**Background**

Laboratory staff keep several manual pipettes at the bench and change between them all day. Left lying, pipettes roll, collect dirt and take up room. We need a rotating carousel stand that holds six of them upright and can be carried to another bench.

**Goals**

- Any pipette comes to the front with one hand, in either direction without end, at no more than 2 N on the rim of the grip, fully loaded.
- Each station serves either of two pipette families. The user changes it without tools, at no more than 25 N of hand force.
- The full stand is carried in one hand and bears a 100 N upward pull. A half-finished fastening must not pass for a finished one.
- Neighbouring pipettes leave 35 mm between them for a gloved hand. Their lower ends clear the base by 25 mm, for wiping.
- It stays upright on a 10° slope with three 200 g pipettes on the low side.

**Constraints**

- At most 210 mm across, 420 mm high and 1.3 kg empty.
- Pipettes weigh up to 250 g and reach up to 250 mm below their support.
- Family A: finger hook 18 mm wide, reaching 40 mm from the pipette's axis; head 22 mm wide; body 24 mm thick 90 mm below the hook.
- Family B: 28 mm collar on a 24 mm body, which narrows to 20 mm within 75 mm.
- Wiped with water, mild cleaner and 70% ethanol, at 5 to 40 °C. Not autoclaved.
- Shipped assembled by parcel; no station may come off on the way.
- 20,000 a year, as a mid-priced accessory.
- The maker is a plastics moulder that buys or subcontracts metal parts. Assembly is by hand, and there is no painting or finishing line.

The designer's answer:

## Where the pipettes hang

Six stations stand 60° apart, so the distance between neighbouring pipettes equals their distance from the centre. The widest part is the 28 mm collar. With 35 mm for the hand, that asks for at least 63 mm. The finger hook sets a larger figure: it reaches 40 mm inward and has to stay outside the carousel's core, which is 27.4 mm in radius. I put the pipette axes about 72 mm out. The base is 185 mm across, so the pipettes stay inside its edge.

The height follows in the same way. The base is about 14 mm high under the pipettes. Add 25 mm of clearance and 250 mm of pipette, and the support must be at least 289 mm above the bench. My two supports are at about 300 and 306 mm.

## One holder for two families

I could make two kinds of holder. That means a second mould with slides, and loose holders in a drawer. Instead, one holder carries both supports, one at each end, and the user turns it over. One end is a saddle between two cheeks, for the hook. The other is a fork with a 25.6 mm opening: below, it steadies a family A body; above, it carries a family B collar.

Both ends therefore need the same fixing. The core is a hexagonal sleeve, the rotor, with a flange at its foot. Near the top of each face stand two half-round noses that fit grooves in the holder's back. Two pegs on the holder's lower end enter holes in the flange. The holder goes on 6 mm high and slides down.

The holder's spine is the latch spring. It bears on the rotor through pads 35 mm above its lower end, and the pegs have 0.3 mm barbs that pass under lips in the holes. In place, the spine stays bent by 0.35 mm, so the holder doesn't rattle. I estimate 10 N to latch.

## The handle locks the holders

Six screws would hold the holders, but need a tool. A threaded handle would take several turns, and nothing would tell tight from nearly tight. I use a bayonet: the handle drops into the rotor, turns 35°, and its flange closes over the holders' upper pegs. No holder can then slide off.

Three rigid lugs carry the pull and three sprung fingers give the click. Each lug bears under its ledge on about 3.5 by 1.7 mm, so 100 N over three lugs gives about 5.6 MPa. Passing the bead bends a finger by about 1 mm. It is 1.8 mm thick and its tooth sits 15.2 mm from the root, so the strain is 1.5 × 1.8 × 1.0 / 15.2² = 1.2%. ASA bears about 2% once but only some 1.2% repeatedly, and the finger's root is still sharp: it needs a radius, and the finger must be thinner.

The order of contact matters. The teeth meet their beads 16° short of home, and the lugs reach the ledges only at 13°. A user who turns the handle without holding the rotor just spins the carousel, and the handle lifts off again. A holder that hasn't clicked in stands 1.7 mm high on its barbs. The lugs have only 0.4 mm of play, so the handle won't lock over it. One pressed partway can stop 0.5 to 0.9 mm high, where the ledges' lead-ins should press it home; that is to be tried.

One gap is left: from about 11° to 2° short of home the teeth rest on the long tops of the beads, and friction can hold the handle there with its lugs partly under the ledges, so that it lifts a full stand without being locked and a twist could drop it. Before release this must be changed so that a handle let go anywhere is pushed either home or clear of the ledges, and the stress in the lugs worked out again.

## Turning freely

The simplest bearing is the rotor sliding on the top of the column, at about 18 mm radius. Six pipettes weigh 15 N. With a friction coefficient of 0.3 that makes 81 N mm, or 2.5 N at the knob's 32 mm rim, before the rotor's own weight. That is over the limit.

I choose two 608-2RS ball bearings on an 8 mm steel spindle, with lip seals against cleaner. Three pipettes on one side tilt the rotor with 7.5 N × 48 mm = 360 N mm. With the bearings 41 mm apart, each takes 9 N. The seals and grease should take about 22 N mm to start, or 0.7 N at the rim.

A screw and washer clamp the inner rings and an aluminium spacer against the spindle's shoulder. The hub's own shoulders are 0.4 mm closer together than the spacer is long, so the screw can't squeeze the hub through the balls. The price is that the rotor can rise by that much under a hard pull.

The spindle is moulded into the column, so no clamped plastic can relax. Plastic fills a groove 6.5 mm in diameter in its 8 mm end: 100 N on 17 mm² is 5.9 MPa.

## Not tipping

On a 10° slope the stand tips about the line through two feet, 76 × cos 45° = 54 mm from the centre. Taking the pipettes' centre of mass as 250 mm up, three of them pull over with 0.6 kg × 38 mm = 23 kg·mm. Widening the base to its limit, with feet 90 mm out, only brings this down to 17. A plastic stand of about half a kilogram can barely match that, so I add weight low down. A steel disc 136 mm across and 5 mm thick weighs 0.52 kg and holds back 0.52 × 52 = 27 kg·mm by itself. I don't count on the rest of the stand, much of which sits high, though its centre is well below the 53.7 / tan 10° = 305 mm at which it would pull over.

## Shapes that leave the mould finished

At 20,000 stands and 120,000 holders a year, injection moulding suits every plastic piece. ASA, coloured through, needs no paint.

- **Stand:** cone and column in one. A separate column would leave a seam that collects cleaner and a joint in the lifting path. The column tapers from 49 to 37 mm, which lets one long core draw out. The gate is on its top, hidden inside the rotor.
- **Rotor:** its ledges lie over the gaps between the hub's spokes, so the core can reach their undersides.
- **Holder:** slides form the saddle, fork, grooves and barbs.
- **Handle:** two slides form the lugs and teeth.
- **Knob:** a shell with a welded cap, since a solid lump 65 mm across would sink and cool slowly.

The disc is stamped and zinc plated, the spindle and spacer are turned, and the silicone feet are moulded. Bearings, screws and washer are bought. A slit foam ring, sawn from tube, goes round the holders for the parcel. It is meant to keep them from tipping off their noses even if the handle works loose. That tip moves a spine only about 1 mm at the ring's height, so the foam's stiffness has to be settled by drop tests.

## Order of assembly

The stand is moulded round the spindle. Feet go into the cover, then disc and cover go under the stand with four screws. The bearings are pressed into the rotor with the spacer between them, and the rotor drops onto the spindle and takes its washer and screw. The holders click on. The knob is screwed to the handle from below and its cap welded on. The handle is locked while the rotor is held, and the foam ring goes on last.

## Against the brief

- **Turning, 2 N:** about 0.7 N estimated; to be tested, also at 5 °C, where grease is stiffest. Rotation is endless both ways.
- **Two families, no tools:** met by turning the holder over; the fit on real pipettes is to be tested.
- **Hand force, 25 N:** about 10 N for a holder, and 550 N mm or 17 N at the knob's rim for the handle; estimates, to be tested.
- **100 N pull:** about 6 MPa of pressure at groove and lugs, against some 45 MPa at yield for ASA. Bending of lugs and ledges is still to be worked out; the whole path is to be tested.
- **Half-finished fastening:** not met yet. A holder that hasn't clicked in keeps the handle from locking, but the handle itself can stop on its beads and still lift the stand. To be tested with users once that is cured.
- **Hand room, 35 mm:** met, 42 mm between collars with play taken up.
- **Clearance below, 25 mm:** met, 36 mm for family B and 42 mm for family A.
- **10° slope:** met by calculation, with 27 kg·mm from the disc alone against 23; that suffices for pipettes with their centre of mass up to 290 mm high.
- **Size:** met, 185 mm across and 372 mm high.
- **Mass, 1.3 kg:** met, about 1.05 kg.
- **Cleaning:** the seals and ASA suit wiping, but fingers and spines stay bent while ethanol reaches them. Cracking is to be tested up to 40 °C.
- **Parcel:** to be tested.
- **Price:** not costed; this must be done before the moulds are ordered. The slides in the holder's mould are the main tooling burden.

Two weak spots remain. Ultraviolet disinfection will yellow the white ASA. Locking the handle takes two hands, which is the cost of a carousel that turns freely.

design.py (build123d, millimetres) builds the pieces and their assembly, and ends with product, the parts list, where each made piece names the folder of its shop programs. Its other words: bodies: what moves as one, the first standing still; joins: how the copies of a body hold; joints: a tree, each at 0 in the pose drawn; after: joints that move first; holds_by: the pair that keeps a setting, or hand, or load; loose: taken away before the rest moves; stops: copies that meet at the end of a range; followers: pushed along until they touch; order: each copy with the way it comes from, and how far; show: about six seconds of the product at work; comes_out: pulls right out; limbs: a latch, tab or flap that bends as part of its piece; carries: the load of its use; yearly: how many are made in a year; spec: the ratings, loads, sizes and flows of such a product; turn: leaves its place by turning.

FILE: design.py
"""Rotating carousel stand for six pipettes."""
from build123d import *


STATIONS = 6
PITCH, FRONT = 360 / STATIONS, -90
WALL, DRAFT, PLAY = 2.5, 0.6, 0.15  # play on each side of a moulded fit
THROUGH = 30
UP = (Align.CENTER, Align.CENTER, Align.MIN)
DOWN = (Align.CENTER, Align.CENTER, Align.MAX)

# Stand: base and column, z from the bench
BASE_R, RIM_Z, RIM_TOP, CONE_TOP, BLEND_R = 92.5, 2, 8, 26.5, 10
COLUMN_R, COLUMN_TOP_R = 24.4, 18.6
COLUMN_TOP = 232  # the column goes on inside the rotor
POST_R, POST_Z = 8, 212  # boss moulded round the spindle
BASE_RIBS, POST_RIBS, RIB, RIB_H, RIB_START, RING_RIB_R = 8, 6, 1.3, 17.5, 30, 56

# Underside
COVER_R, COVER_Z, COVER_T, WELL_R = 89.6, 2.5, 2, 4
BALLAST_R, BALLAST_T, BALLAST_HOLE, BALLAST_BORE = 68, 5, 12.5, 30
BALLAST_Z = COVER_Z + COVER_T
BOSS_Z = BALLAST_Z + BALLAST_T
WELL_GAP = 0.4  # the wells end short of the bosses, so that the screws clamp the ballast on the ribs
WELL_H = COVER_T + BALLAST_T - WELL_GAP
SCREWS, SCREW_R, SCREW_D, SCREW_L = 4, 34, 3.5, 13
FEET, FOOT_R, FOOT_ANGLE, FOOT_D, FOOT_STEM, FOOT_BARB = 4, 76, 180 / BASE_RIBS, 25, 6, 0.5

# Rotor: z from the top of its flange, on which the holders stand
ROTOR_Z, ROTOR_H = 206.5, 102.5
APOTHEM, INNER_APOTHEM, FLANGE_R, FLANGE_T = 21.6, 19, 27.4, 3.5
NOTCH_W, NOTCH_H = 12.5, 15.5
NOSE_X, NOSE_Y, NOSE_R, NOSE_NECK, NOSE_H, NOSE_PLAY = 23.4, 8.8, 1.3, 1.2, 5.5, 0.12  # half-round heads, whose flat backs hold a holder's lips
NOSES = [(NOSE_X, NOSE_Y), (NOSE_X, -NOSE_Y)]
LEDGE_R, LEDGE_W, LEDGE_T, LEDGE_LEAD = 17, 7, 2.5, 0.5
WALL_PROUD = 0.5  # an end wall's back is the open stop, and keeps the lug clear of the ledge above
BEAD = [(19.75, 4.15), (19.05, 2.45), (19.3, 0.25), (20.3, -1), (22.5, -1), (21, 3.5)]  # detent: 30 degrees in, 38 out
CATCH_R, CATCH_Y, CATCH_W = 19.45, -0.9, 2.6  # a 45 degree roof behind the bead draws the tooth down
HUB_R, HUB_L, SPOKE = 13.7, 48, 2.2
SEAT_GRIP, END_PLAY, ABUTMENT_R = 0.16, 0.4, 9.9  # pointed ribs crush on the outer rings, whose shoulders suit a 608
FINS, FIN_R, FIN_T = 3, 6.7, 1.8  # they centre the spacer until the spindle is in
HUB_TOP = ROTOR_H - NOTCH_H
HUB_Z = HUB_TOP - HUB_L

# Spindle and bearings: z from the column's top
BEARING_BORE, BEARING_D, BEARING_W = 8, 22, 7  # 608, ISO 15
COLLAR_D, COLLAR_Z, JOURNAL_D, TIP_CHAMFER = 10, -1.5, BEARING_BORE - 0.02, 1
ANCHOR_D, ANCHOR_END, GROOVE_D, GROOVE_Z, GROOVE_W = 8, -17.5, 6.5, -7, 2.5
TAP_D, TAP_PITCH, TAP_DEPTH, DRILL_DEPTH = 4, 0.7, 12, 14.5
SHOULDER_Z = ROTOR_Z + HUB_Z - COLUMN_TOP
SPINDLE_TOP = SHOULDER_Z + HUB_L - 0.5  # short of the upper bearing's face, so that the screw clamps both inner rings
SPACER_D, SPACER_BORE, SPACER_L = 12, 9, HUB_L - 2 * BEARING_W

# Holder: x outward from the column's axis, z from its lower end
BACK_X, SPINE_R, SEAM = 22.4, 27.4, 0.8
CHANNEL_W, CHANNEL_DEPTH = 9.6, 2.4
LATCH_SLIDE, TIP_OUT, BACK_RIB = 6, 1.5, 1.8
# The latch: the spine is a leaf spring, bent over the end of two pads, and presses its lower pegs' barbs under the lips of the flange's holes
PAD_Z, PAD_L, LATCH_PRELOAD, BARB, BARB_H, LIP = 35, 6, 0.35, 0.3, 0.45, 0.5
PEG_X, PEG_Y, PEG_D, PEG_TIP_D, PEG_H = 23.8, 6, 2, 1.4, 2
EYE_D = PEG_D + BARB + 2 * PLAY
EYE_X = PEG_X - LATCH_PRELOAD - (EYE_D - PEG_D) / 2
PLATE, WEB, EDGE_R = 2, 2.2, 0.6
FORK_TIP, FORK_NECK, CUP_X, CUP_R, CUP_TIP_R, CUP_H = 79.5, 11.8, 58, 18, 14.2, 11.5
THROAT_X, THROAT_R, SEAT_W = 72.5, 12.8, 3  # for a pipette's body and collar, which follow no standard
THROAT_PLANE = Plane((FORK_TIP, 0, 9.7), x_dir=(1, 0, -0.13), z_dir=(0.13, 0, 1))  # where the opening is narrowest
FORK_TOP = [(BACK_X, 24), (50, 16.5), (FORK_TIP, 12.2)]
FORK_ROOF = [(BACK_X, 21.6), (40, 16.5), (CUP_X, 12.8)]
FORK_BOTTOM = [(46, 0), (63, 1.7), (FORK_TIP, 6.3)]
FORK_WAIST = [(42, FORK_NECK), (48, FORK_NECK), (53, 16.2), (CUP_X + 1, 18.6)]
CRADLE_TIP, CRADLE_Z, CHEEK_T = 72, 86, 2.3
CHEEK = [(BACK_X, 11.2), (30, 12), (42, 13.3), (58, 14.1), (CRADLE_TIP + 1, 14.3)]
CHEEK_TOP = [(32, ROTOR_H), (52, 101.6), (CRADLE_TIP, 99)]
CHEEK_BOTTOM = [(BACK_X, CRADLE_Z), (40, CRADLE_Z), (50, 92.5), (CRADLE_TIP, 93.5)]
# The saddle's upper and lower faces: x and z in the middle, then x and z at the cheeks
SADDLE = [(22, 88.6, 22, 88.8), (32, 91.8, 32, 92.8), (38.5, 97, 38.5, 99), (46, 99.8, 50, 102.4), (53.5, 97.8, 66, 100.8), (57, 91, 73, 91)]
ARCH = [(22, 86.4, 22, 87), (33, 89.6, 33.5, 90.6), (39.8, 94.8, 39.8, 96.8), (46, 97.5, 50, 99.6), (51.5, 96.2, 60, 98.8), (53.8, 90.5, 63, 90.5)]

# Handle: z from the underside of its flange, whose groove lies on the holders' upper pegs
FLANGE_GAP, PEG_GROOVE = 1, (23, 26.2)
HANDLE_Z = ROTOR_Z + ROTOR_H + FLANGE_GAP
NECK_R, NECK_TOP_R, NECK_H = 17.7, 16.4, 42.5
LUGS, LUG_R, LUG_W, LUG_H, LUG_PLAY = 3, 18.8, 4, 3, 0.4
LUG_Y, LUG_TOP = (LEDGE_W - LUG_W) / 2, -FLANGE_GAP - LEDGE_T - LUG_PLAY  # a lug reaches its ledge only when the tooth is on the bead
BORE_R, SKIRT_R, SKIRT_L = 14.5, LEDGE_R - 0.2, 16
FINGER_X, FINGER_W, FINGER_T, SLIT = 15.2, 9.5, 1.8, 2.5  # flat spring fingers, drawn slack; locked, they stay bent by 0.45
TOOTH, TOOTH_H = [(15.5, -0.8), (19.8, -1.9), (20.15, -1.3), (20.2, -0.5), (18.6, 1.4), (15.5, 1.7)], 1.6
LOCK_TURN, HANDLE_LIFT = 35, SKIRT_L - FLANGE_GAP

# Knob and its cap
KNOB_Z = HANDLE_Z + NECK_H
KNOB_R, KNOB_H, CAP_H, BRIM = 32.4, 16, 3.5, (28.5, 12.8)
KNOB_WALL, CAP_BORE_R, TONGUE = 2.2, 30.7, 1.1
DIRECTOR, REVEAL = 0.4, 0.1  # the ridge on the tongue melts into the cap, and the outer seam stays open
KEYS, KEY_R, KEY_D = 4, 10, 3.5  # pins that key the knob to the neck
KNOB_SCREW_D, KNOB_SCREW_L, KNOB_BOSS_H = 4.2, 16, 16.5

# Foam ring
FOAM_R, FOAM_BORE_R, FOAM_H, FOAM_Z = 35.8, 27.6, 40, 229.3
FOAM_SLIT = 4  # at the back


def corners(sketch, *points):
    """The sketch's vertices nearest to the points."""
    return [sketch.vertices().sort_by_distance((*p, 0))[0] for p in points]


def stand_room():
    """The hollow under the stand, between its ribs and bosses."""
    ceiling = COLUMN_TOP - WALL
    rim, root, top = (BASE_R - WALL - 0.1, RIM_TOP - 2), (COLUMN_R - WALL, CONE_TOP - 1.9), (COLUMN_TOP_R - WALL, ceiling)
    with BuildPart() as room:
        with BuildSketch(Plane.XZ) as section:
            Polygon((0, RIM_Z), (BASE_R - WALL, RIM_Z), rim, root, top, (POST_R + 0.2, ceiling), (POST_R, POST_Z), (0, POST_Z), align=None)
            fillet(corners(section, root), BLEND_R + WALL)
            fillet(corners(section, rim, top, (POST_R, ceiling), (POST_R, POST_Z)), 1)
            with Locations((RING_RIB_R, BOSS_Z + 0.5)):  # ring rib
                Trapezoid(RIB + 0.2, 9, 89, align=(Align.CENTER, Align.MAX), rotation=180, mode=Mode.SUBTRACT)
        revolve()
        for start, end, z, thickness, count in ((RIB_START, BALLAST_R + 6, BOSS_Z, RIB, BASE_RIBS),  # ribs on the ballast
                                                (BALLAST_R + 1, BASE_R, BALLAST_Z, RIB + 0.1, BASE_RIBS),  # on the cover
                                                (POST_R - 1, COLUMN_TOP_R, POST_Z + 2, RIB, POST_RIBS)):  # round the spindle's boss
            with BuildSketch(Plane.XY.offset(z)):
                with PolarLocations(start, count):
                    Rectangle(end - start, thickness, align=(Align.MIN, Align.CENTER))
            extrude(amount=RIB_H, taper=-DRAFT, mode=Mode.SUBTRACT)
        with Locations((0, 0, BOSS_Z)), PolarLocations(SCREW_R, SCREWS):
            Cone(SCREW_D + 0.2, SCREW_D + 0.4, RIB_H, align=UP, mode=Mode.SUBTRACT)
    return room.part


def make_stand():
    rim, root, top = (BASE_R - 0.2, RIM_TOP), (COLUMN_R, CONE_TOP), (COLUMN_TOP_R, COLUMN_TOP)
    with BuildPart() as stand:
        with BuildSketch(Plane.XZ) as section:
            Polygon((0, RIM_Z), (BASE_R, RIM_Z), rim, root, top, (0, COLUMN_TOP), align=None)
            fillet(corners(section, root), BLEND_R)
            fillet(corners(section, rim, top), 1.5)
        revolve()
        add(stand_room(), mode=Mode.SUBTRACT)
        with Locations((0, 0, COLUMN_TOP)):
            add(make_spindle(), mode=Mode.SUBTRACT)
        with Locations((0, 0, BOSS_Z)), PolarLocations(SCREW_R, SCREWS):
            Cone(0.4 * SCREW_D + 0.05, 0.4 * SCREW_D - 0.08, SCREW_L - 1, align=UP, mode=Mode.SUBTRACT)
    return stand.part


def make_ballast():
    with BuildPart() as ballast:
        with BuildSketch():
            Circle(BALLAST_R)
            Circle(BALLAST_BORE / 2, mode=Mode.SUBTRACT)
            with PolarLocations(SCREW_R, SCREWS):
                Circle(BALLAST_HOLE / 2, mode=Mode.SUBTRACT)
        extrude(amount=BALLAST_T)
    return ballast.part


def make_cover():
    with BuildPart() as cover:
        Cylinder(COVER_R, COVER_T, align=UP)
        with PolarLocations(SCREW_R, SCREWS):  # screw wells, which also locate the ballast
            Cone(BALLAST_HOLE / 2 - 0.2, BALLAST_HOLE / 2 - 0.4, WELL_H, align=UP)
            Cone(WELL_R + 0.1, WELL_R - 0.1, WELL_H - COVER_T, align=UP, mode=Mode.SUBTRACT)
            Hole(SCREW_D / 2 + 0.2)
        with PolarLocations(FOOT_R, FEET, FOOT_ANGLE):
            Hole(FOOT_STEM / 2)
            Cone(FOOT_STEM / 2 + FOOT_BARB + 0.1, FOOT_STEM / 2, COVER_T / 2, align=UP, mode=Mode.SUBTRACT)  # lead-in for the barb
    return cover.part


def make_foot():
    pad, stem, barb, top = FOOT_D / 2, FOOT_STEM / 2, FOOT_STEM / 2 + FOOT_BARB, BALLAST_Z + 2.5
    with BuildPart() as foot:
        with BuildSketch(Plane.XZ) as section:
            Polygon((0, 0), (pad - 0.5, 0), (pad, COVER_Z), (stem, COVER_Z), (stem, BALLAST_Z), (barb, BALLAST_Z),
                    (barb, BALLAST_Z + 0.5), (stem - 0.6, top), (0, top), align=None)
            fillet(corners(section, (pad, 0)), 1)
        revolve()
    return foot.part


def make_spindle():
    anchor, collar, journal = ANCHOR_D / 2, COLLAR_D / 2, JOURNAL_D / 2
    with BuildPart() as spindle:
        with BuildSketch(Plane.XZ) as section:
            Polygon((0, ANCHOR_END), (anchor, ANCHOR_END), (anchor, COLLAR_Z), (collar, COLLAR_Z), (collar, SHOULDER_Z), (journal, SHOULDER_Z),
                    (journal, SPINDLE_TOP), (0, SPINDLE_TOP), align=None)
            chamfer(corners(section, (anchor, ANCHOR_END), (journal, SPINDLE_TOP)), TIP_CHAMFER)
            with Locations((GROOVE_D / 2, GROOVE_Z)):
                Rectangle(anchor, GROOVE_W, align=Align.MIN, mode=Mode.SUBTRACT)
        revolve()
        with Locations((0, 0, SPINDLE_TOP)):
            CounterBoreHole((TAP_D - TAP_PITCH) / 2, TAP_D / 2, TAP_DEPTH, DRILL_DEPTH)
    return spindle.part


def hexagon(apothem):
    """The rotor's section, with a face toward +x."""
    return RegularPolygon(apothem, STATIONS, major_radius=False, rotation=PITCH / 2)


def keyholes(play):
    """The section of a station's two noses, or with play of a holder's grooves. They are closest along the radius, to guide the foot."""
    flat = NOSE_X - play / 3
    with BuildSketch() as pair:
        with Locations((flat, NOSE_Y), (flat, -NOSE_Y)):
            Circle(NOSE_R + play)
        split(bisect_by=Plane.YZ.offset(flat))
        with Locations(NOSES):
            Rectangle(NOSE_X - APOTHEM + 0.5, NOSE_NECK + 2 * play, align=(Align.MAX, Align.CENTER))
    return pair.sketch


def ledge():
    """A bayonet ledge on the corner toward +x, z from the handle's flange; lug and tooth come in from +y."""
    side, top, under, stop = LEDGE_W / 2, -FLANGE_GAP, -FLANGE_GAP - LEDGE_T, LUG_Y - LUG_W / 2 - 0.05
    floor, tooth_top, back = -FLANGE_GAP - NOTCH_H, TOOTH_H - SKIRT_L, APOTHEM + 0.5
    with BuildPart() as part:
        with BuildSketch(Plane.YZ.offset(LEDGE_R)):  # ledge and end wall
            Polygon((stop, LUG_TOP - LUG_H), (stop + 0.05, under), (side - LEDGE_LEAD, under), (side, under + LEDGE_LEAD), (side, top), (-side, top),
                    (-side - WALL_PROUD, under + LEDGE_LEAD), (-side - WALL_PROUD + 0.05, LUG_TOP - LUG_H), align=None)
        extrude(amount=back - LEDGE_R)
        with BuildSketch(Plane.XY.offset(floor)):  # bead
            Polygon(*BEAD, align=None)
        extrude(amount=under - floor, taper=-DRAFT)
        with BuildSketch(Plane.XY.offset(floor)):  # catch
            with Locations((back, CATCH_Y)):
                Rectangle(back - BEAD[2][0], CATCH_W, align=(Align.MAX, Align.CENTER))
        catch = extrude(amount=under - floor, taper=-DRAFT, mode=Mode.PRIVATE)
        add(catch.split(Plane((CATCH_R, 0, tooth_top), z_dir=(1, 0, 1))))
    return part.part


def make_rotor():
    seat, low, high = BEARING_D / 2, HUB_Z + BEARING_W, HUB_TOP - BEARING_W - END_PLAY
    under_noses, eye = Plane.XY.offset(ROTOR_H - NOSE_H), EYE_D / 2
    with BuildPart() as hole:  # for a peg: it widens under the lip
        with BuildSketch(Plane.XZ):
            Polygon((0, 0), (eye, 0), (eye, -LIP), (eye + BARB + 0.1, -LIP - BARB_H - 0.15), (eye + BARB + 0.15, -FLANGE_T), (0, -FLANGE_T), align=None)
        revolve()
    with BuildPart() as rotor:
        Cone(FLANGE_R - 0.1, FLANGE_R, FLANGE_T, align=DOWN)
        fillet(rotor.edges().sort_by(Axis.Z)[0], 0.8)
        with PolarLocations(0, STATIONS), Locations((EYE_X, PEG_Y), (EYE_X, -PEG_Y)):
            add(hole.part, mode=Mode.SUBTRACT)
        with BuildSketch(under_noses) as sleeve:
            hexagon(APOTHEM)
        extrude(amount=NOSE_H, taper=DRAFT)
        extrude(sleeve.sketch, amount=NOSE_H - ROTOR_H)
        with BuildSketch(under_noses):
            with PolarLocations(0, STATIONS):
                add(keyholes(0))
        noses = extrude(amount=NOSE_H - 0.5, taper=DRAFT)
        extrude(noses.faces().group_by(Axis.Z)[-1], amount=0.5, taper=25)  # lead-in
        with BuildSketch(Plane.XY.offset(ROTOR_H)):
            hexagon(INNER_APOTHEM)
        extrude(amount=-ROTOR_H - FLANGE_T, taper=-DRAFT, mode=Mode.SUBTRACT)
        with BuildSketch(Plane.XY.offset(HUB_TOP)):  # hub and spokes
            Circle(HUB_R)
            with PolarLocations(0, STATIONS):
                Rectangle(APOTHEM - 1, SPOKE, align=(Align.MIN, Align.CENTER))
        extrude(amount=-HUB_L, taper=DRAFT)
        with BuildSketch(Plane.XZ):  # bearing pockets
            Polygon((0, HUB_Z), (seat + 0.3, HUB_Z), (seat + 0.2, low), (ABUTMENT_R, low), (ABUTMENT_R - 0.4, high), (seat + 0.2, high),
                    (seat + 0.3, HUB_TOP), (0, HUB_TOP), align=None)
        revolve(mode=Mode.SUBTRACT)
        with BuildSketch(Plane.XY.offset(HUB_Z), Plane.XY.offset(HUB_TOP - BEARING_W - END_PLAY)):  # crush ribs without draft, between the spokes
            with PolarLocations(seat - SEAT_GRIP / 2, STATIONS, PITCH / 2):
                Polygon((0, 0), (0.6, -0.6), (0.6, 0.6), align=None)
        extrude(amount=BEARING_W + END_PLAY)
        with Locations(Plane.XY.offset(HUB_Z), Plane((0, 0, HUB_TOP), z_dir=(0, 0, -1))):  # their lead-ins
            Cone(seat + 0.4, seat - 0.2, 1.5, align=UP, mode=Mode.SUBTRACT)
        with BuildSketch(Plane.XY.offset(high - 1)):  # fins
            with PolarLocations(FIN_R, FINS):
                Rectangle(seat - FIN_R, FIN_T, align=(Align.MIN, Align.CENTER))
        extrude(amount=low - high + 2, taper=DRAFT)
        with Locations((0, 0, ROTOR_H + FLANGE_GAP)), PolarLocations(0, STATIONS, PITCH / 2):
            add(ledge())
        with BuildSketch(Plane.XY.offset(HUB_TOP)):  # notches
            with PolarLocations(INNER_APOTHEM, STATIONS):
                Rectangle(2 * WALL, NOTCH_W, align=(Align.MIN, Align.CENTER))
        extrude(amount=NOTCH_H, taper=-DRAFT, mode=Mode.SUBTRACT)
    return rotor.part


def saddle_body(rows):
    """All that lies under a face of the saddle, which rises and sweeps forward toward the cheeks."""
    sections, knots, floor = (-15, -10, 0, 10, 15), [0, 10, 18, 27, 36, 44], CRADLE_Z - 2
    with BuildPart() as body:
        for y in sections:
            f = abs(y / sections[-1]) ** 2.5
            points = [(x0 + f * (x1 - x0), z0 + f * (z1 - z0)) for x0, z0, x1, z1 in rows]
            with BuildSketch(Plane.XZ.offset(y)):
                with BuildLine():
                    add(Edge.make_spline(points, parameters=knots))
                    Polyline(points[-1], (points[-1][0], floor), (points[0][0], floor), points[0])
                make_face()
        loft()
    return body.part


def cheek_plan(inset):
    """The cradle from above, between the cheeks' outer faces or an inset from them."""
    side = [(x, y - inset) for x, y in CHEEK]
    with BuildSketch() as plan:
        with BuildLine():
            Spline(side)
            mirror(about=Plane.XZ)
            for x, y in (side[0], side[-1]):
                Line((x, y), (x, -y))
        make_face()
    return plan.sketch


def cradle_side():
    with BuildSketch() as side:
        with BuildLine():
            ThreePointArc(CHEEK_TOP)
            Polyline(CHEEK_TOP[0], (BACK_X, ROTOR_H), *CHEEK_BOTTOM, CHEEK_TOP[-1])
        make_face()
        fillet(corners(side, CHEEK_TOP[-1], CHEEK_BOTTOM[-1]), 2)
    return side.sketch


def mouth(tip, half_width):
    """The flare between two tips, from above, which leads a pipette in."""
    with BuildSketch() as flare:
        Polygon((tip - 2, 0), (tip - 2, half_width - 0.4), (tip + 0.5, half_width + 1), (tip + 0.5, 0), align=None)
        mirror(about=Plane.XZ)
    return flare.sketch


def cradle():
    """The end that takes a pipette's finger hook: two cheeks and the saddle between them."""
    with BuildPart() as trough:
        for z, inset in ((CRADLE_Z, CHEEK_T + 0.3), (ROTOR_H + 1, CHEEK_T)):
            with BuildSketch(Plane.XY.offset(z)):
                add(cheek_plan(inset))
        loft()
        with Locations((0, 0, CRADLE_Z)):
            Cone(SPINE_R + 0.3, SPINE_R + 0.05, ROTOR_H + 2 - CRADLE_Z, align=UP, mode=Mode.SUBTRACT)
        add(saddle_body(SADDLE), mode=Mode.SUBTRACT)
    with BuildPart() as end:
        extrude(Plane.XZ * cradle_side(), amount=THROUGH, both=True)
        extrude(cheek_plan(0), amount=ROTOR_H + 1, mode=Mode.INTERSECT)
        fillet([e for e in end.edges() if abs(e.center().Y) > 1 and e.center().X > BACK_X + 1 and e.center().Z > CHEEK_BOTTOM[2][1]], EDGE_R)
        add([trough.part, saddle_body(ARCH)], mode=Mode.SUBTRACT)
        flare = Plane.XY.offset(CRADLE_Z) * mouth(CRADLE_TIP, CHEEK[-1][1] - CHEEK_T - 0.3)
        extrude(flare, amount=ROTOR_H - CRADLE_Z, dir=(0, 0, 1), taper=-DRAFT, mode=Mode.SUBTRACT)
    return end.part


def cup_plan(inset):
    """The fork's cup from above: round at the back, narrowing toward the tips."""
    r, tip_x, tip_y = CUP_R - inset, FORK_TIP + 4, CUP_TIP_R - inset
    with BuildSketch() as plan:
        with BuildLine():
            ThreePointArc((CUP_X, -r), (CUP_X - r, 0), (CUP_X, r))
            for way in (1, -1):
                TangentArc((CUP_X, way * r), (tip_x, way * tip_y), tangent=(1, 0))
            Line((tip_x, tip_y), (tip_x, -tip_y))
        make_face()
    return plan.sketch


def throat_plan(margin):
    """The fork's opening from above."""
    with BuildSketch() as plan:
        with Locations((THROAT_X, 0)):
            SlotCenterPoint((10, 0), (0, 0), 2 * (THROAT_R + margin))
    return plan.sketch


def fork_side():
    with BuildSketch() as side:
        with BuildLine():
            ThreePointArc(FORK_TOP)
            ThreePointArc(FORK_BOTTOM)
            Polyline(FORK_TOP[0], (BACK_X, 0), FORK_BOTTOM[0])
            Line(FORK_TOP[-1], FORK_BOTTOM[-1])
        make_face()
        fillet(corners(side, FORK_TOP[-1], FORK_BOTTOM[-1]), 0.8)
    return side.sketch


def fork():
    """The end that steadies a pipette's body, or reversed carries one by its collar: a cup on an I-section arm."""
    web = Plane.XZ.offset(-WEB / 2)
    with BuildPart() as pockets:
        with BuildSketch(web):  # behind the cup
            with Locations((BACK_X, PLATE + 0.3)):
                Rectangle(THROUGH, CUP_H - PLATE + 0.5, align=Align.MIN)
        extrude(amount=-CUP_R, taper=-1.5)
        extrude(cup_plan(0), amount=THROUGH, dir=(0, 0, 1), mode=Mode.SUBTRACT)
        with BuildSketch(web):  # under the top plate, running out in a slit over the cup
            with BuildLine():
                ThreePointArc(FORK_ROOF)
                SagittaArc(FORK_ROOF[-1], (CUP_X, CUP_H), EDGE_R)
                Polyline((CUP_X, CUP_H), (BACK_X, CUP_H), FORK_ROOF[0])
            make_face()
        extrude(amount=CUP_R, dir=(0, 1, 0), taper=-1.5)
        extrude(throat_plan(SEAT_W + 1.3), amount=THROUGH, mode=Mode.SUBTRACT)
        mirror(about=Plane.XZ)
    with BuildPart() as end:
        extrude(Plane.XZ * fork_side(), amount=THROUGH, both=True)
        with BuildSketch():
            add(cup_plan(0))
            Rectangle(CUP_X, 2 * FORK_NECK, align=(Align.MIN, Align.CENTER))
        extrude(amount=THROUGH, mode=Mode.INTERSECT)
        fillet([e for e in end.edges() if abs(e.center().Y) > FORK_NECK + 1], EDGE_R)
        add(pockets.part, mode=Mode.SUBTRACT)
        with BuildSketch(Plane.XY.offset(CUP_H + EDGE_R)) as waist:  # of the top plate
            Polygon(*FORK_WAIST, (FORK_WAIST[-1][0], THROUGH), (FORK_WAIST[0][0], THROUGH), align=None)
            fillet(corners(waist, *FORK_WAIST[1:3]), 6)
            mirror(about=Plane.XZ)
        extrude(amount=THROUGH, mode=Mode.SUBTRACT)
        loft([cup_plan(PLATE - 0.2), Pos(0, 0, CUP_H - WEB) * cup_plan(PLATE + 0.1)], mode=Mode.SUBTRACT)  # the cup's hollow
        extrude(throat_plan(0) + mouth(FORK_TIP, THROAT_R), amount=THROUGH, dir=(0, 0, 1), mode=Mode.SUBTRACT)
        with BuildSketch(Plane.XY.offset(CUP_H - WEB)):  # seat for a collar
            with Locations((-SEAT_W, 0)):
                add(throat_plan(-0.1))
        extrude(amount=SEAT_W + 0.2, taper=45, mode=Mode.SUBTRACT)
        with BuildSketch(THROAT_PLANE):  # lead-in
            with Locations((-FORK_TIP, 0)):
                add(throat_plan(-0.2))
        extrude(amount=SEAT_W + 1, taper=-40, mode=Mode.SUBTRACT)
    return end.part


def peg():
    """A peg, z from the holder's end. Barb and lead-in face outward; the inner side is straight."""
    with BuildPart() as part:
        for z, d in ((0, PEG_D), (LIP, PEG_D), (LIP + BARB_H, PEG_D + BARB), (PEG_H, PEG_TIP_D)):
            with BuildSketch(Plane(((d - PEG_D) / 2, 0, z))):
                Circle(d / 2)
        loft(ruled=True)
    return part.part


def make_holder():
    entry = NOSE_H + LATCH_SLIDE
    with BuildPart() as holder:
        with BuildSketch():  # spine
            Circle(SPINE_R)
            with Locations((SEAM, 0)):
                Polygon((0, 0), *(Vector(2 * SPINE_R, 0).rotate(Axis.Z, a) for a in (-PITCH / 2, PITCH / 2)), align=None, mode=Mode.INTERSECT)
            split(bisect_by=Plane.YZ.offset(BACK_X))
        extrude(amount=ROTOR_H)
        add([cradle(), fork()])
        with BuildSketch():
            with BuildLine():
                channel = SagittaArc((BACK_X, CHANNEL_W / 2), (BACK_X, -CHANNEL_W / 2), CHANNEL_DEPTH)
                Line(channel @ 0, channel @ 1)
            make_face()
        extrude(amount=ROTOR_H, mode=Mode.SUBTRACT)
        with BuildSketch(Plane.XY, Plane.XY.offset(ROTOR_H - NOSE_H)):  # both ends are alike, so that the holder can be reversed
            add(keyholes(NOSE_PLAY))
        extrude(amount=NOSE_H, mode=Mode.SUBTRACT)
        with BuildSketch(Plane.XY.offset(NOSE_H), Plane.XY.offset(ROTOR_H - entry)):  # pockets through which the noses enter
            with Locations(NOSES):
                SlotCenterPoint((-1, 0), (0, 0), 2 * (NOSE_R + PLAY) + 0.1)
        extrude(amount=LATCH_SLIDE, mode=Mode.SUBTRACT)
        with BuildSketch(Plane.XY.offset(entry + PLATE)):  # between them the spine is cored, with a rib on each side of the channel
            Circle(SPINE_R - WALL)
            Rectangle(2 * SPINE_R, 2 * NOSE_Y + 2, mode=Mode.INTERSECT)
            Rectangle(2 * SPINE_R, CHANNEL_W + 2 * BACK_RIB, mode=Mode.SUBTRACT)
        extrude(amount=ROTOR_H - 2 * (entry + PLATE), mode=Mode.SUBTRACT)
        with Locations([(BACK_X, 0, z) for z in (PAD_Z + PAD_L / 2, ROTOR_H - PAD_Z - PAD_L / 2)]), GridLocations(0, CHANNEL_W + BACK_RIB, 1, 2):  # pads
            Box(BACK_X - APOTHEM, BACK_RIB - 0.4, PAD_L, align=(Align.MAX, Align.CENTER, Align.CENTER))
        with Locations(Location((PEG_X, 0, 0), (180, 0, 0)), (PEG_X, 0, ROTOR_H)), GridLocations(0, 2 * PEG_Y, 1, 2):
            add(peg())
    return holder.part


def make_handle():
    rim, root, ceiling = (FLANGE_R - 0.1, FLANGE_T), (NECK_R, FLANGE_T), (BORE_R - 0.7, NECK_H - WALL)
    with BuildPart() as handle:
        with BuildSketch(Plane.XZ) as section:
            Polygon((BORE_R, -SKIRT_L), (SKIRT_R - 0.2, -SKIRT_L), (SKIRT_R, 0), (FLANGE_R, 0), rim, root, (NECK_TOP_R, NECK_H),
                    (0, NECK_H), (0, NECK_H - WALL), ceiling, align=None)
            fillet(corners(section, rim, root, ceiling), 1.2)
            with Locations((PEG_GROOVE[0], 0)):
                Trapezoid(PEG_GROOVE[1] - PEG_GROOVE[0], PEG_H - FLANGE_GAP, 85, align=Align.MIN, mode=Mode.SUBTRACT)
        revolve()
        with BuildSketch():  # gaps in the skirt for the fingers
            with PolarLocations(BORE_R, LUGS, PITCH):
                Rectangle(3 * WALL, FINGER_W + 2 * SLIT)
        extrude(amount=-SKIRT_L, taper=-DRAFT, mode=Mode.SUBTRACT)
        with BuildSketch():  # fingers
            with PolarLocations(FINGER_X, LUGS, PITCH):
                Rectangle(FINGER_T, FINGER_W)
        extrude(amount=-SKIRT_L, taper=DRAFT)
        with BuildSketch(Plane.XY.offset(-SKIRT_L)):  # their teeth
            with PolarLocations(0, LUGS, PITCH):
                Polygon(*TOOTH, align=None)
        extrude(amount=TOOTH_H)
        with BuildSketch(Plane.XY.offset(LUG_TOP - LUG_H)):  # lugs
            with PolarLocations(0, LUGS), Locations((LUG_R, LUG_Y)):
                Rectangle(3 * LUG_W, LUG_W)
            Circle(LUG_R, mode=Mode.INTERSECT)
            Circle(BORE_R + 1, mode=Mode.SUBTRACT)
        extrude(amount=LUG_H)
        with Locations((0, 0, NECK_H)):
            Hole(KNOB_SCREW_D / 2 + 2 * PLAY, WALL)
            with PolarLocations(KEY_R, KEYS):
                Hole(KEY_D / 2 + PLAY, WALL)
    return handle.part


def make_knob():
    tongue_r, tongue_top, pilot = CAP_BORE_R - PLAY, KNOB_H + CAP_H - KNOB_WALL, 0.4 * KNOB_SCREW_D
    corner, root = (NECK_TOP_R - 2, KNOB_WALL), (KNOB_SCREW_D + 0.1, KNOB_WALL)
    with BuildPart() as knob:
        with BuildSketch(Plane.XZ) as section:
            with BuildLine():
                flare = TangentArc((NECK_TOP_R, 0), BRIM, tangent=(0.02, 1))
                brim = Spline(BRIM, (KNOB_R, KNOB_H), tangents=(flare % 1, (0.03, 1)))
                tongue = Polyline(brim @ 1, (tongue_r, KNOB_H), (tongue_r, tongue_top), (tongue_r - TONGUE, tongue_top), (tongue_r - TONGUE, KNOB_H - 1))
                RadiusArc(tongue @ 1, corner, -14)
                Polyline(corner, root, (KNOB_SCREW_D - 0.2, KNOB_BOSS_H), (0, KNOB_BOSS_H), (0, 0), flare @ 0)
            make_face()
            fillet(corners(section, corner, root), 0.8)
            with Locations((tongue_r - TONGUE / 2, tongue_top)):  # energy director
                Trapezoid(1.5 * DIRECTOR, DIRECTOR, 58, align=(Align.CENTER, Align.MIN))
        revolve()
        Cone(pilot + 0.1, pilot - 0.1, KNOB_BOSS_H - 2, align=UP, mode=Mode.SUBTRACT)
        with PolarLocations(KEY_R, KEYS):
            Cylinder(KEY_D / 2, WALL, align=DOWN)
    return knob.part


def make_knob_cap():
    rim, ceiling = (KNOB_R - 0.1, CAP_H), CAP_H - KNOB_WALL
    with BuildPart() as cap:
        with BuildSketch(Plane.XZ) as section:
            Polygon((0, ceiling), (CAP_BORE_R, ceiling), (CAP_BORE_R, REVEAL), (KNOB_R, REVEAL), rim, (0, CAP_H), align=None)
            fillet(corners(section, rim), 2.5)
        revolve()
    return cap.part


def make_foam_ring():
    with BuildPart() as ring:
        with BuildSketch():
            Circle(FOAM_R)
            Circle(FOAM_BORE_R, mode=Mode.SUBTRACT)
            Rectangle(FOAM_SLIT, FOAM_R, align=(Align.CENTER, Align.MIN), mode=Mode.SUBTRACT)
        extrude(amount=FOAM_H)
    return ring.part


def make_ring(bore, outside, height):
    """A washer, or one ring of a bearing."""
    with BuildPart() as ring:
        Cylinder(outside / 2, height, align=UP)
        Hole(bore / 2)
    return ring.part


def make_spacer():
    return make_ring(SPACER_BORE, SPACER_D, SPACER_L)


def make_screw(d, length, head_d, head_h, pointed):
    """A pan head screw with a cross recess."""
    tip, point = (0.4, 0.8 * d) if pointed else (d / 2 - 0.4, 0.4)
    with BuildPart() as screw:
        with BuildSketch(Plane.XZ) as section:
            Polygon((0, -length), (tip, -length), (d / 2, point - length), (d / 2, 0), (head_d / 2, 0), (head_d / 2, head_h), (0, head_h), align=None)
            fillet(corners(section, (head_d / 2, head_h)), head_h / 2)
        revolve()
        with Locations((0, 0, head_h)), PolarLocations(0, 2, 0, 180):
            Box(d, d / 4, head_h / 2, align=DOWN, mode=Mode.SUBTRACT)
    return screw.part


if __name__ == "__main__":
    holder, foot = make_holder(), make_foot()
    base_screw = make_screw(SCREW_D, SCREW_L, 6.6, 2.9, True)
    inner_ring, outer_ring = make_ring(BEARING_BORE, 12.5, BEARING_W), make_ring(13.1, BEARING_D, BEARING_W)
    seats, hub_top = (ROTOR_Z + HUB_Z, ROTOR_Z + HUB_TOP - BEARING_W), ROTOR_Z + HUB_TOP
    top_washer_t, flipped = 1, (180, 0, 0)
    assembly = Compound(children=[
        Location((0, 0, 0)) * make_stand(),  # Stand-1
        Location((0, 0, BALLAST_Z)) * make_ballast(),  # Ballast-1
        Location((0, 0, COVER_Z)) * make_cover(),  # Cover-1
        *[at * Location((0, 0, COVER_Z + WELL_H - COVER_T), flipped) * base_screw for at in PolarLocations(SCREW_R, SCREWS)],  # Base screw
        *[at * foot for at in PolarLocations(FOOT_R, FEET, FOOT_ANGLE)],  # Foot
        Location((0, 0, COLUMN_TOP)) * make_spindle(),  # Spindle-1
        *[Location((0, 0, z)) * inner_ring for z in seats],  # Inner ring
        *[Location((0, 0, z)) * outer_ring for z in seats],  # Outer ring
        Location((0, 0, seats[0] + BEARING_W)) * make_spacer(),  # Spacer-1
        Location((0, 0, ROTOR_Z), (0, 0, FRONT)) * make_rotor(),  # Rotor-1
        Location((0, 0, hub_top)) * make_ring(4.3, 12, top_washer_t),  # Retaining washer-1
        Location((0, 0, hub_top + top_washer_t)) * make_screw(TAP_D, 10, 8, 3.1, False),  # Retaining screw-1
        *[Location((0, 0, ROTOR_Z), (0, 0, FRONT + k * PITCH)) * holder for k in range(STATIONS)],  # Holder
        Location((0, 0, HANDLE_Z)) * make_handle(),  # Handle-1
        Location((0, 0, KNOB_Z)) * make_knob(),  # Knob-1
        Location((0, 0, KNOB_Z - WALL), flipped) * make_screw(KNOB_SCREW_D, KNOB_SCREW_L, 8, 3.5, True),  # Knob screw-1
        Location((0, 0, KNOB_Z + KNOB_H)) * make_knob_cap(),  # Knob cap-1
        Location((0, 0, FOAM_Z)) * make_foam_ring(),  # Foam ring-1
    ])


def copies(name, count):
    return [f"{name}-{k + 1}" for k in range(count)]


def across(out):
    """The level axis at right angles to an outward direction."""
    return list(Vector(0, 0, 1).cross(out))


HOLDERS = dict(enumerate(copies("Holder", STATIONS), 1))
OUT = {k: Vector(1, 0).rotate(Axis.Z, FRONT + (k - 1) * PITCH) for k in HOLDERS}
FINGERS = {f"finger {k + 1}": Vector(1, 0).rotate(Axis.Z, (2 * k + 1) * PITCH) for k in range(LUGS)}
AXIS, ABOVE, BELOW = {"at": [0, 0, ROTOR_Z + HUB_TOP], "axis": [0, 0, 1]}, [0, 0, 1], [0, 0, -1]
ON_SADDLE = {"mate": "pipette", "at": [0, -SADDLE[3][0], ROTOR_Z + SADDLE[3][1]], "hold": "Stand-1", "by": ["weight"], "source": "worked"}
BY_KNOB = {"grip": "Knob-1", "at": [KNOB_R, 0, KNOB_Z + KNOB_H], "source": "worked"}
BY_CHEEK = {"grip": "Holder-1", "at": [CHEEK[1][1], -CHEEK[1][0], ROTOR_Z + ROTOR_H - 5], "hold": "Rotor-1", "source": "worked"}
LATCH = {"joint": "latch 1.slide", "by": [["Holder-1", "Rotor-1"], "spine 1"]}
TIP = {"joint": "latch 1.turn", "by": ["weight"]}
DETENT = {"joint": "bayonet.turn", "hold": "Rotor-1", "by": [["Handle-1", "Rotor-1"], *FINGERS]}
WHITE = {"material": "ASA", "finish": "#f2f3f3 plastic"}
BLUE = {**WHITE, "finish": "#1c2c84 plastic"}
BEARING = {"bought": "BEARING 608-2RS"}  # rubber lip seals keep cleaner out and brake the rotor

product = {
    "name": "Rotating carousel stand for six pipettes",
    "yearly": 20000,
    "pieces": {
        "Stand": {"folder": "stand", **WHITE},
        "Ballast": {"folder": "ballast", "material": "mild steel S235", "finish": "zinc steel"},
        "Cover": {"folder": "cover", **WHITE},
        "Foot": {"folder": "foot", "material": "silicone", "finish": "light grey rubber"},
        "Spindle": {"folder": "spindle", "material": "stainless steel 303", "finish": "stainless steel"},
        "Spacer": {"folder": "spacer", "material": "aluminium 6061-T6", "finish": "aluminium"},
        "Rotor": {"folder": "rotor", **WHITE},
        "Holder": {"folder": "holder", **WHITE},
        "Handle": {"folder": "handle", **WHITE},
        "Knob": {"folder": "knob", **BLUE},
        "Knob cap": {"folder": "knob_cap", **BLUE},
        "Foam ring": {"folder": "foam_ring", "material": "foam", "finish": "black foam"},
        "Base screw": {"bought": f"TAPPING {SCREW_D}x{SCREW_L}"},
        "Knob screw": {"bought": f"TAPPING {KNOB_SCREW_D}x{KNOB_SCREW_L}"},
        "Retaining screw": {"bought": "ISO7045 M4x10"},
        "Retaining washer": {"bought": "large washer ISO 7093 M4", "material": "stainless steel 304", "finish": "stainless steel"},
        "Inner ring": BEARING,
        "Outer ring": BEARING,
    },
    "bodies": {
        "stand": ["Stand-1"],
        "rotor": ["Rotor-1", *copies("Outer ring", 2)],
        "handle": ["Handle-1", "Knob-1", "Knob screw-1", "Knob cap-1"],
        "foam ring": ["Foam ring-1"],
        **{f"holder {k}": [name] for k, name in HOLDERS.items()},
    },
    "joins": [
        *[[name, "Cover-1", "snap"] for name in copies("Foot", FEET)],
        *[[name, "Rotor-1", "press"] for name in copies("Outer ring", 2)],
        ["Stand-1", "Spindle-1", "overmould"],
        ["Knob cap-1", "Knob-1", "weld"],  # ultrasonic
    ],
    "joints": [
        {"name": "turn", "type": "hinge", "on": "stand", "moves": "rotor", **AXIS},
        # The fingers' detent holds the turn at 0 and draws the handle onto the pegs; the hand holds only the lift
        {"name": "bayonet", "type": "turn-slide", "on": "rotor", "moves": "handle", **AXIS, "range": {"turn": [0, LOCK_TURN], "slide": [0, HANDLE_LIFT]},
         "after": {"bayonet.turn": LOCK_TURN}, "comes_out": True, "holds_by": "hand"},
        # The ring is a transit pad: it is opened at its slit and taken off before the stand is used
        {"name": "foam", "type": "slide", "on": "rotor", "moves": "foam ring", "at": [0, 0, FOAM_Z], "axis": list(OUT[1]),
         "range": [0, 2 * FOAM_R], "loose": True},
        # The barbs latch a holder down. Raised and tipped off its noses it is free, and can be reversed
        *[{"name": f"latch {k}", "type": "turn-slide", "on": "rotor", "moves": f"holder {k}", "at": list(out * BACK_X + (0, 0, ROTOR_Z)), "axis": ABOVE,
           "about": across(out), "range": {"slide": [0, LATCH_SLIDE], "turn": [0, TIP_OUT]}, "comes_out": True, "holds_by": [HOLDERS[k], "Rotor-1"],
           "after": {"bayonet.turn": LOCK_TURN, "bayonet.slide": HANDLE_LIFT, f"latch {k}.slide": LATCH_SLIDE}} for k, out in OUT.items()],
    ],
    "limbs": [*[{"name": name, "of": "Handle-1", "box": [list(out * (FINGER_X + 0.6) + (-5, -5, -SKIRT_L - 1)), list(out * (FINGER_X + 0.6) + (5, 5, -0.1))],
                 "at": list(out * FINGER_X + (0, 0, HANDLE_Z)), "axis": across(out), "range": [0, 4.6]} for name, out in FINGERS.items()],
              *[{"name": f"spine {k}", "of": name, "box": [[APOTHEM, -CUP_R - 1, -PEG_H - 1], [FORK_TIP + 1, CUP_R + 1, PAD_Z - 0.1]],
                 "at": list(OUT[k] * SPINE_R + (0, 0, ROTOR_Z + PAD_Z)), "axis": across(OUT[k]), "range": [0, 1.2]} for k, name in HOLDERS.items()]],
    "followers": [*[{"joint": name, "between": ["Handle-1", "Rotor-1"], "toward": -1} for name in FINGERS],
                  *[{"joint": f"spine {k}", "between": [name, "Rotor-1"], "toward": -1} for k, name in HOLDERS.items()]],
    "stops": [*[{"joint": "bayonet.turn", "at": at, "between": ["Handle-1", "Rotor-1"]} for at in (0, LOCK_TURN)],
              *[{"joint": f"latch {k}.slide", "at": at, "between": [part, "Rotor-1"]}
                for k, name in HOLDERS.items() for at, part in ((0, f"spine {k}"), (LATCH_SLIDE, name))]],
    "order": [
        {"put": ["Spindle-1"]},
        {"put": ["Stand-1"], "from": BELOW, "travel": -ANCHOR_END + 5},  # moulded round it
        {"put": ["Ballast-1"], "from": BELOW, "travel": 15},
        {"group": "bottom", "steps": [{"put": ["Cover-1"]}, {"put": copies("Foot", FEET), "from": BELOW, "travel": 10}]},
        {"put": ["@bottom"], "from": BELOW, "travel": 15},
        {"put": copies("Base screw", SCREWS), "from": BELOW, "travel": 20},
        {"group": "rotor", "steps": [{"put": ["Rotor-1"]},
                                     {"put": ["Inner ring-1", "Outer ring-1"], "from": BELOW, "travel": 55},
                                     {"put": ["Spacer-1"], "from": ABOVE, "travel": 60},
                                     {"put": ["Inner ring-2", "Outer ring-2"], "from": ABOVE, "travel": 25}]},
        {"put": ["@rotor"], "from": ABOVE, "travel": 95},
        {"put": ["Retaining washer-1"], "from": ABOVE, "travel": 20},
        {"put": ["Retaining screw-1"], "from": ABOVE, "travel": 30},
        *[{"put": [name], "path": [[0, 0, LATCH_SLIDE], list(OUT[k] * 20)]} for k, name in HOLDERS.items()],
        {"group": "handle", "steps": [{"put": ["Handle-1"]},
                                      {"put": ["Knob-1"], "from": ABOVE, "travel": 10},
                                      {"put": ["Knob screw-1"], "from": BELOW, "travel": 70},
                                      {"put": ["Knob cap-1"], "from": ABOVE, "travel": 10}]},
        {"put": ["@handle"], "turn": {**AXIS, "angle": LOCK_TURN}, "from": ABOVE, "travel": HANDLE_LIFT + 5},
        {"put": ["Foam ring-1"], "from": list(OUT[1]), "travel": 2 * FOAM_R},
    ],
    "carries": [{"on": [name], "newtons": 2.5} for name in HOLDERS.values()],
    "spec": {
        "size": [2 * BASE_R, 2 * BASE_R, KNOB_Z + KNOB_H + CAP_H], "grams": 1050,
        "mates": [], "wetted": [],  # saddle and fork follow no standard, and nothing touches a sample
        "meets": ["water", "ethanol"], "range_c": [5, 40],
        "loads": [{"on": "Knob-1", "newtons": 100, "way": ABOVE}],
        "acts": [
            {"act": "take foam ring off", "joint": "foam", "from": 0, "to": 2 * FOAM_R, "grip": "Foam ring-1", "at": [FOAM_R - 4, 0, FOAM_Z + FOAM_H],
             "hold": "Knob-1", "by": ["foam opening at its slit"], "curve": [[0, 0], [15, 0.6], [FOAM_BORE_R, 0.3], [2 * FOAM_R, 0]], "source": "worked"},
            {"act": "hang pipette", "from": 12, "to": 0, **ON_SADDLE, "curve": [[12, -1.2], [0, -1.2]]},
            {"act": "turn carousel", "joint": "turn", "from": 0, "to": 180, **BY_KNOB, "hold": "Stand-1", "by": ["lip seals", "grease"],
             "curve": [[0, 22], [5, 16], [180, 16]]},
            {"act": "take pipette", "from": 0, "to": 12, **ON_SADDLE, "curve": [[0, 1.2], [12, 1.2]]},
            {"act": "lift", "mate": "bench", "from": 0, "to": 50, **BY_KNOB, "by": ["weight"], "curve": [[0, 10.3], [50, 10.3]]},
            {"act": "unlock handle", "from": 0, "to": LOCK_TURN, **BY_KNOB, **DETENT,
             "curve": [[0, 130], [0.5, 320], [2, 550], [2.3, 170], [11, 130], [11.5, -80], [16, 5], [LOCK_TURN, 5]]},
            {"act": "lift handle off", "joint": "bayonet.slide", "from": 0, "to": HANDLE_LIFT, **BY_KNOB, "hold": "Rotor-1", "by": ["weight"],
             "curve": [[0, 0.45], [HANDLE_LIFT, 0.45]]},
            {"act": "unlatch holder", "from": 0, "to": LATCH_SLIDE, **BY_CHEEK, **LATCH,
             "curve": [[0, 4.8], [0.45, 9], [0.5, 4.7], [0.95, 4.7], [1, 1], [1.7, 0.2], [LATCH_SLIDE, 0.2]]},
            {"act": "tip holder out", "from": 0, "to": TIP_OUT, **BY_CHEEK, **TIP, "curve": [[0, -0.04], [TIP_OUT, -0.04]]},
            {"act": "hook holder on, either way up", "from": TIP_OUT, "to": 0, **BY_CHEEK, **TIP, "curve": [[TIP_OUT, 0.04], [0, 0.04]]},
            {"act": "latch holder", "from": LATCH_SLIDE, "to": 0, **BY_CHEEK, **LATCH,
             "curve": [[LATCH_SLIDE, -0.2], [1.7, -0.2], [0.95, 10.3], [0.9, 4.3], [0.5, 4.3], [0.45, 1.3], [0, 0.6]]},
            {"act": "lock handle", "from": LOCK_TURN, "to": 0, **BY_KNOB, **DETENT,
             "curve": [[LOCK_TURN, 5], [16, 5], [11.5, 410], [11, 140], [2.3, 80], [2, -150], [0.5, -80], [0, 130]]},
        ],
    },
    "show": [
        {"move": {"turn": 360}, "seconds": 3},
        {"move": {"bayonet.turn": LOCK_TURN}, "seconds": 0.5}, {"move": {"bayonet.slide": HANDLE_LIFT}, "seconds": 0.5},
        {"move": {"latch 1.slide": LATCH_SLIDE}, "seconds": 0.5}, {"move": {"latch 1.slide": 0}, "seconds": 0.5},
        {"move": {"bayonet.slide": 0}, "seconds": 0.5}, {"move": {"bayonet.turn": 0}, "seconds": 0.5},
    ],
}
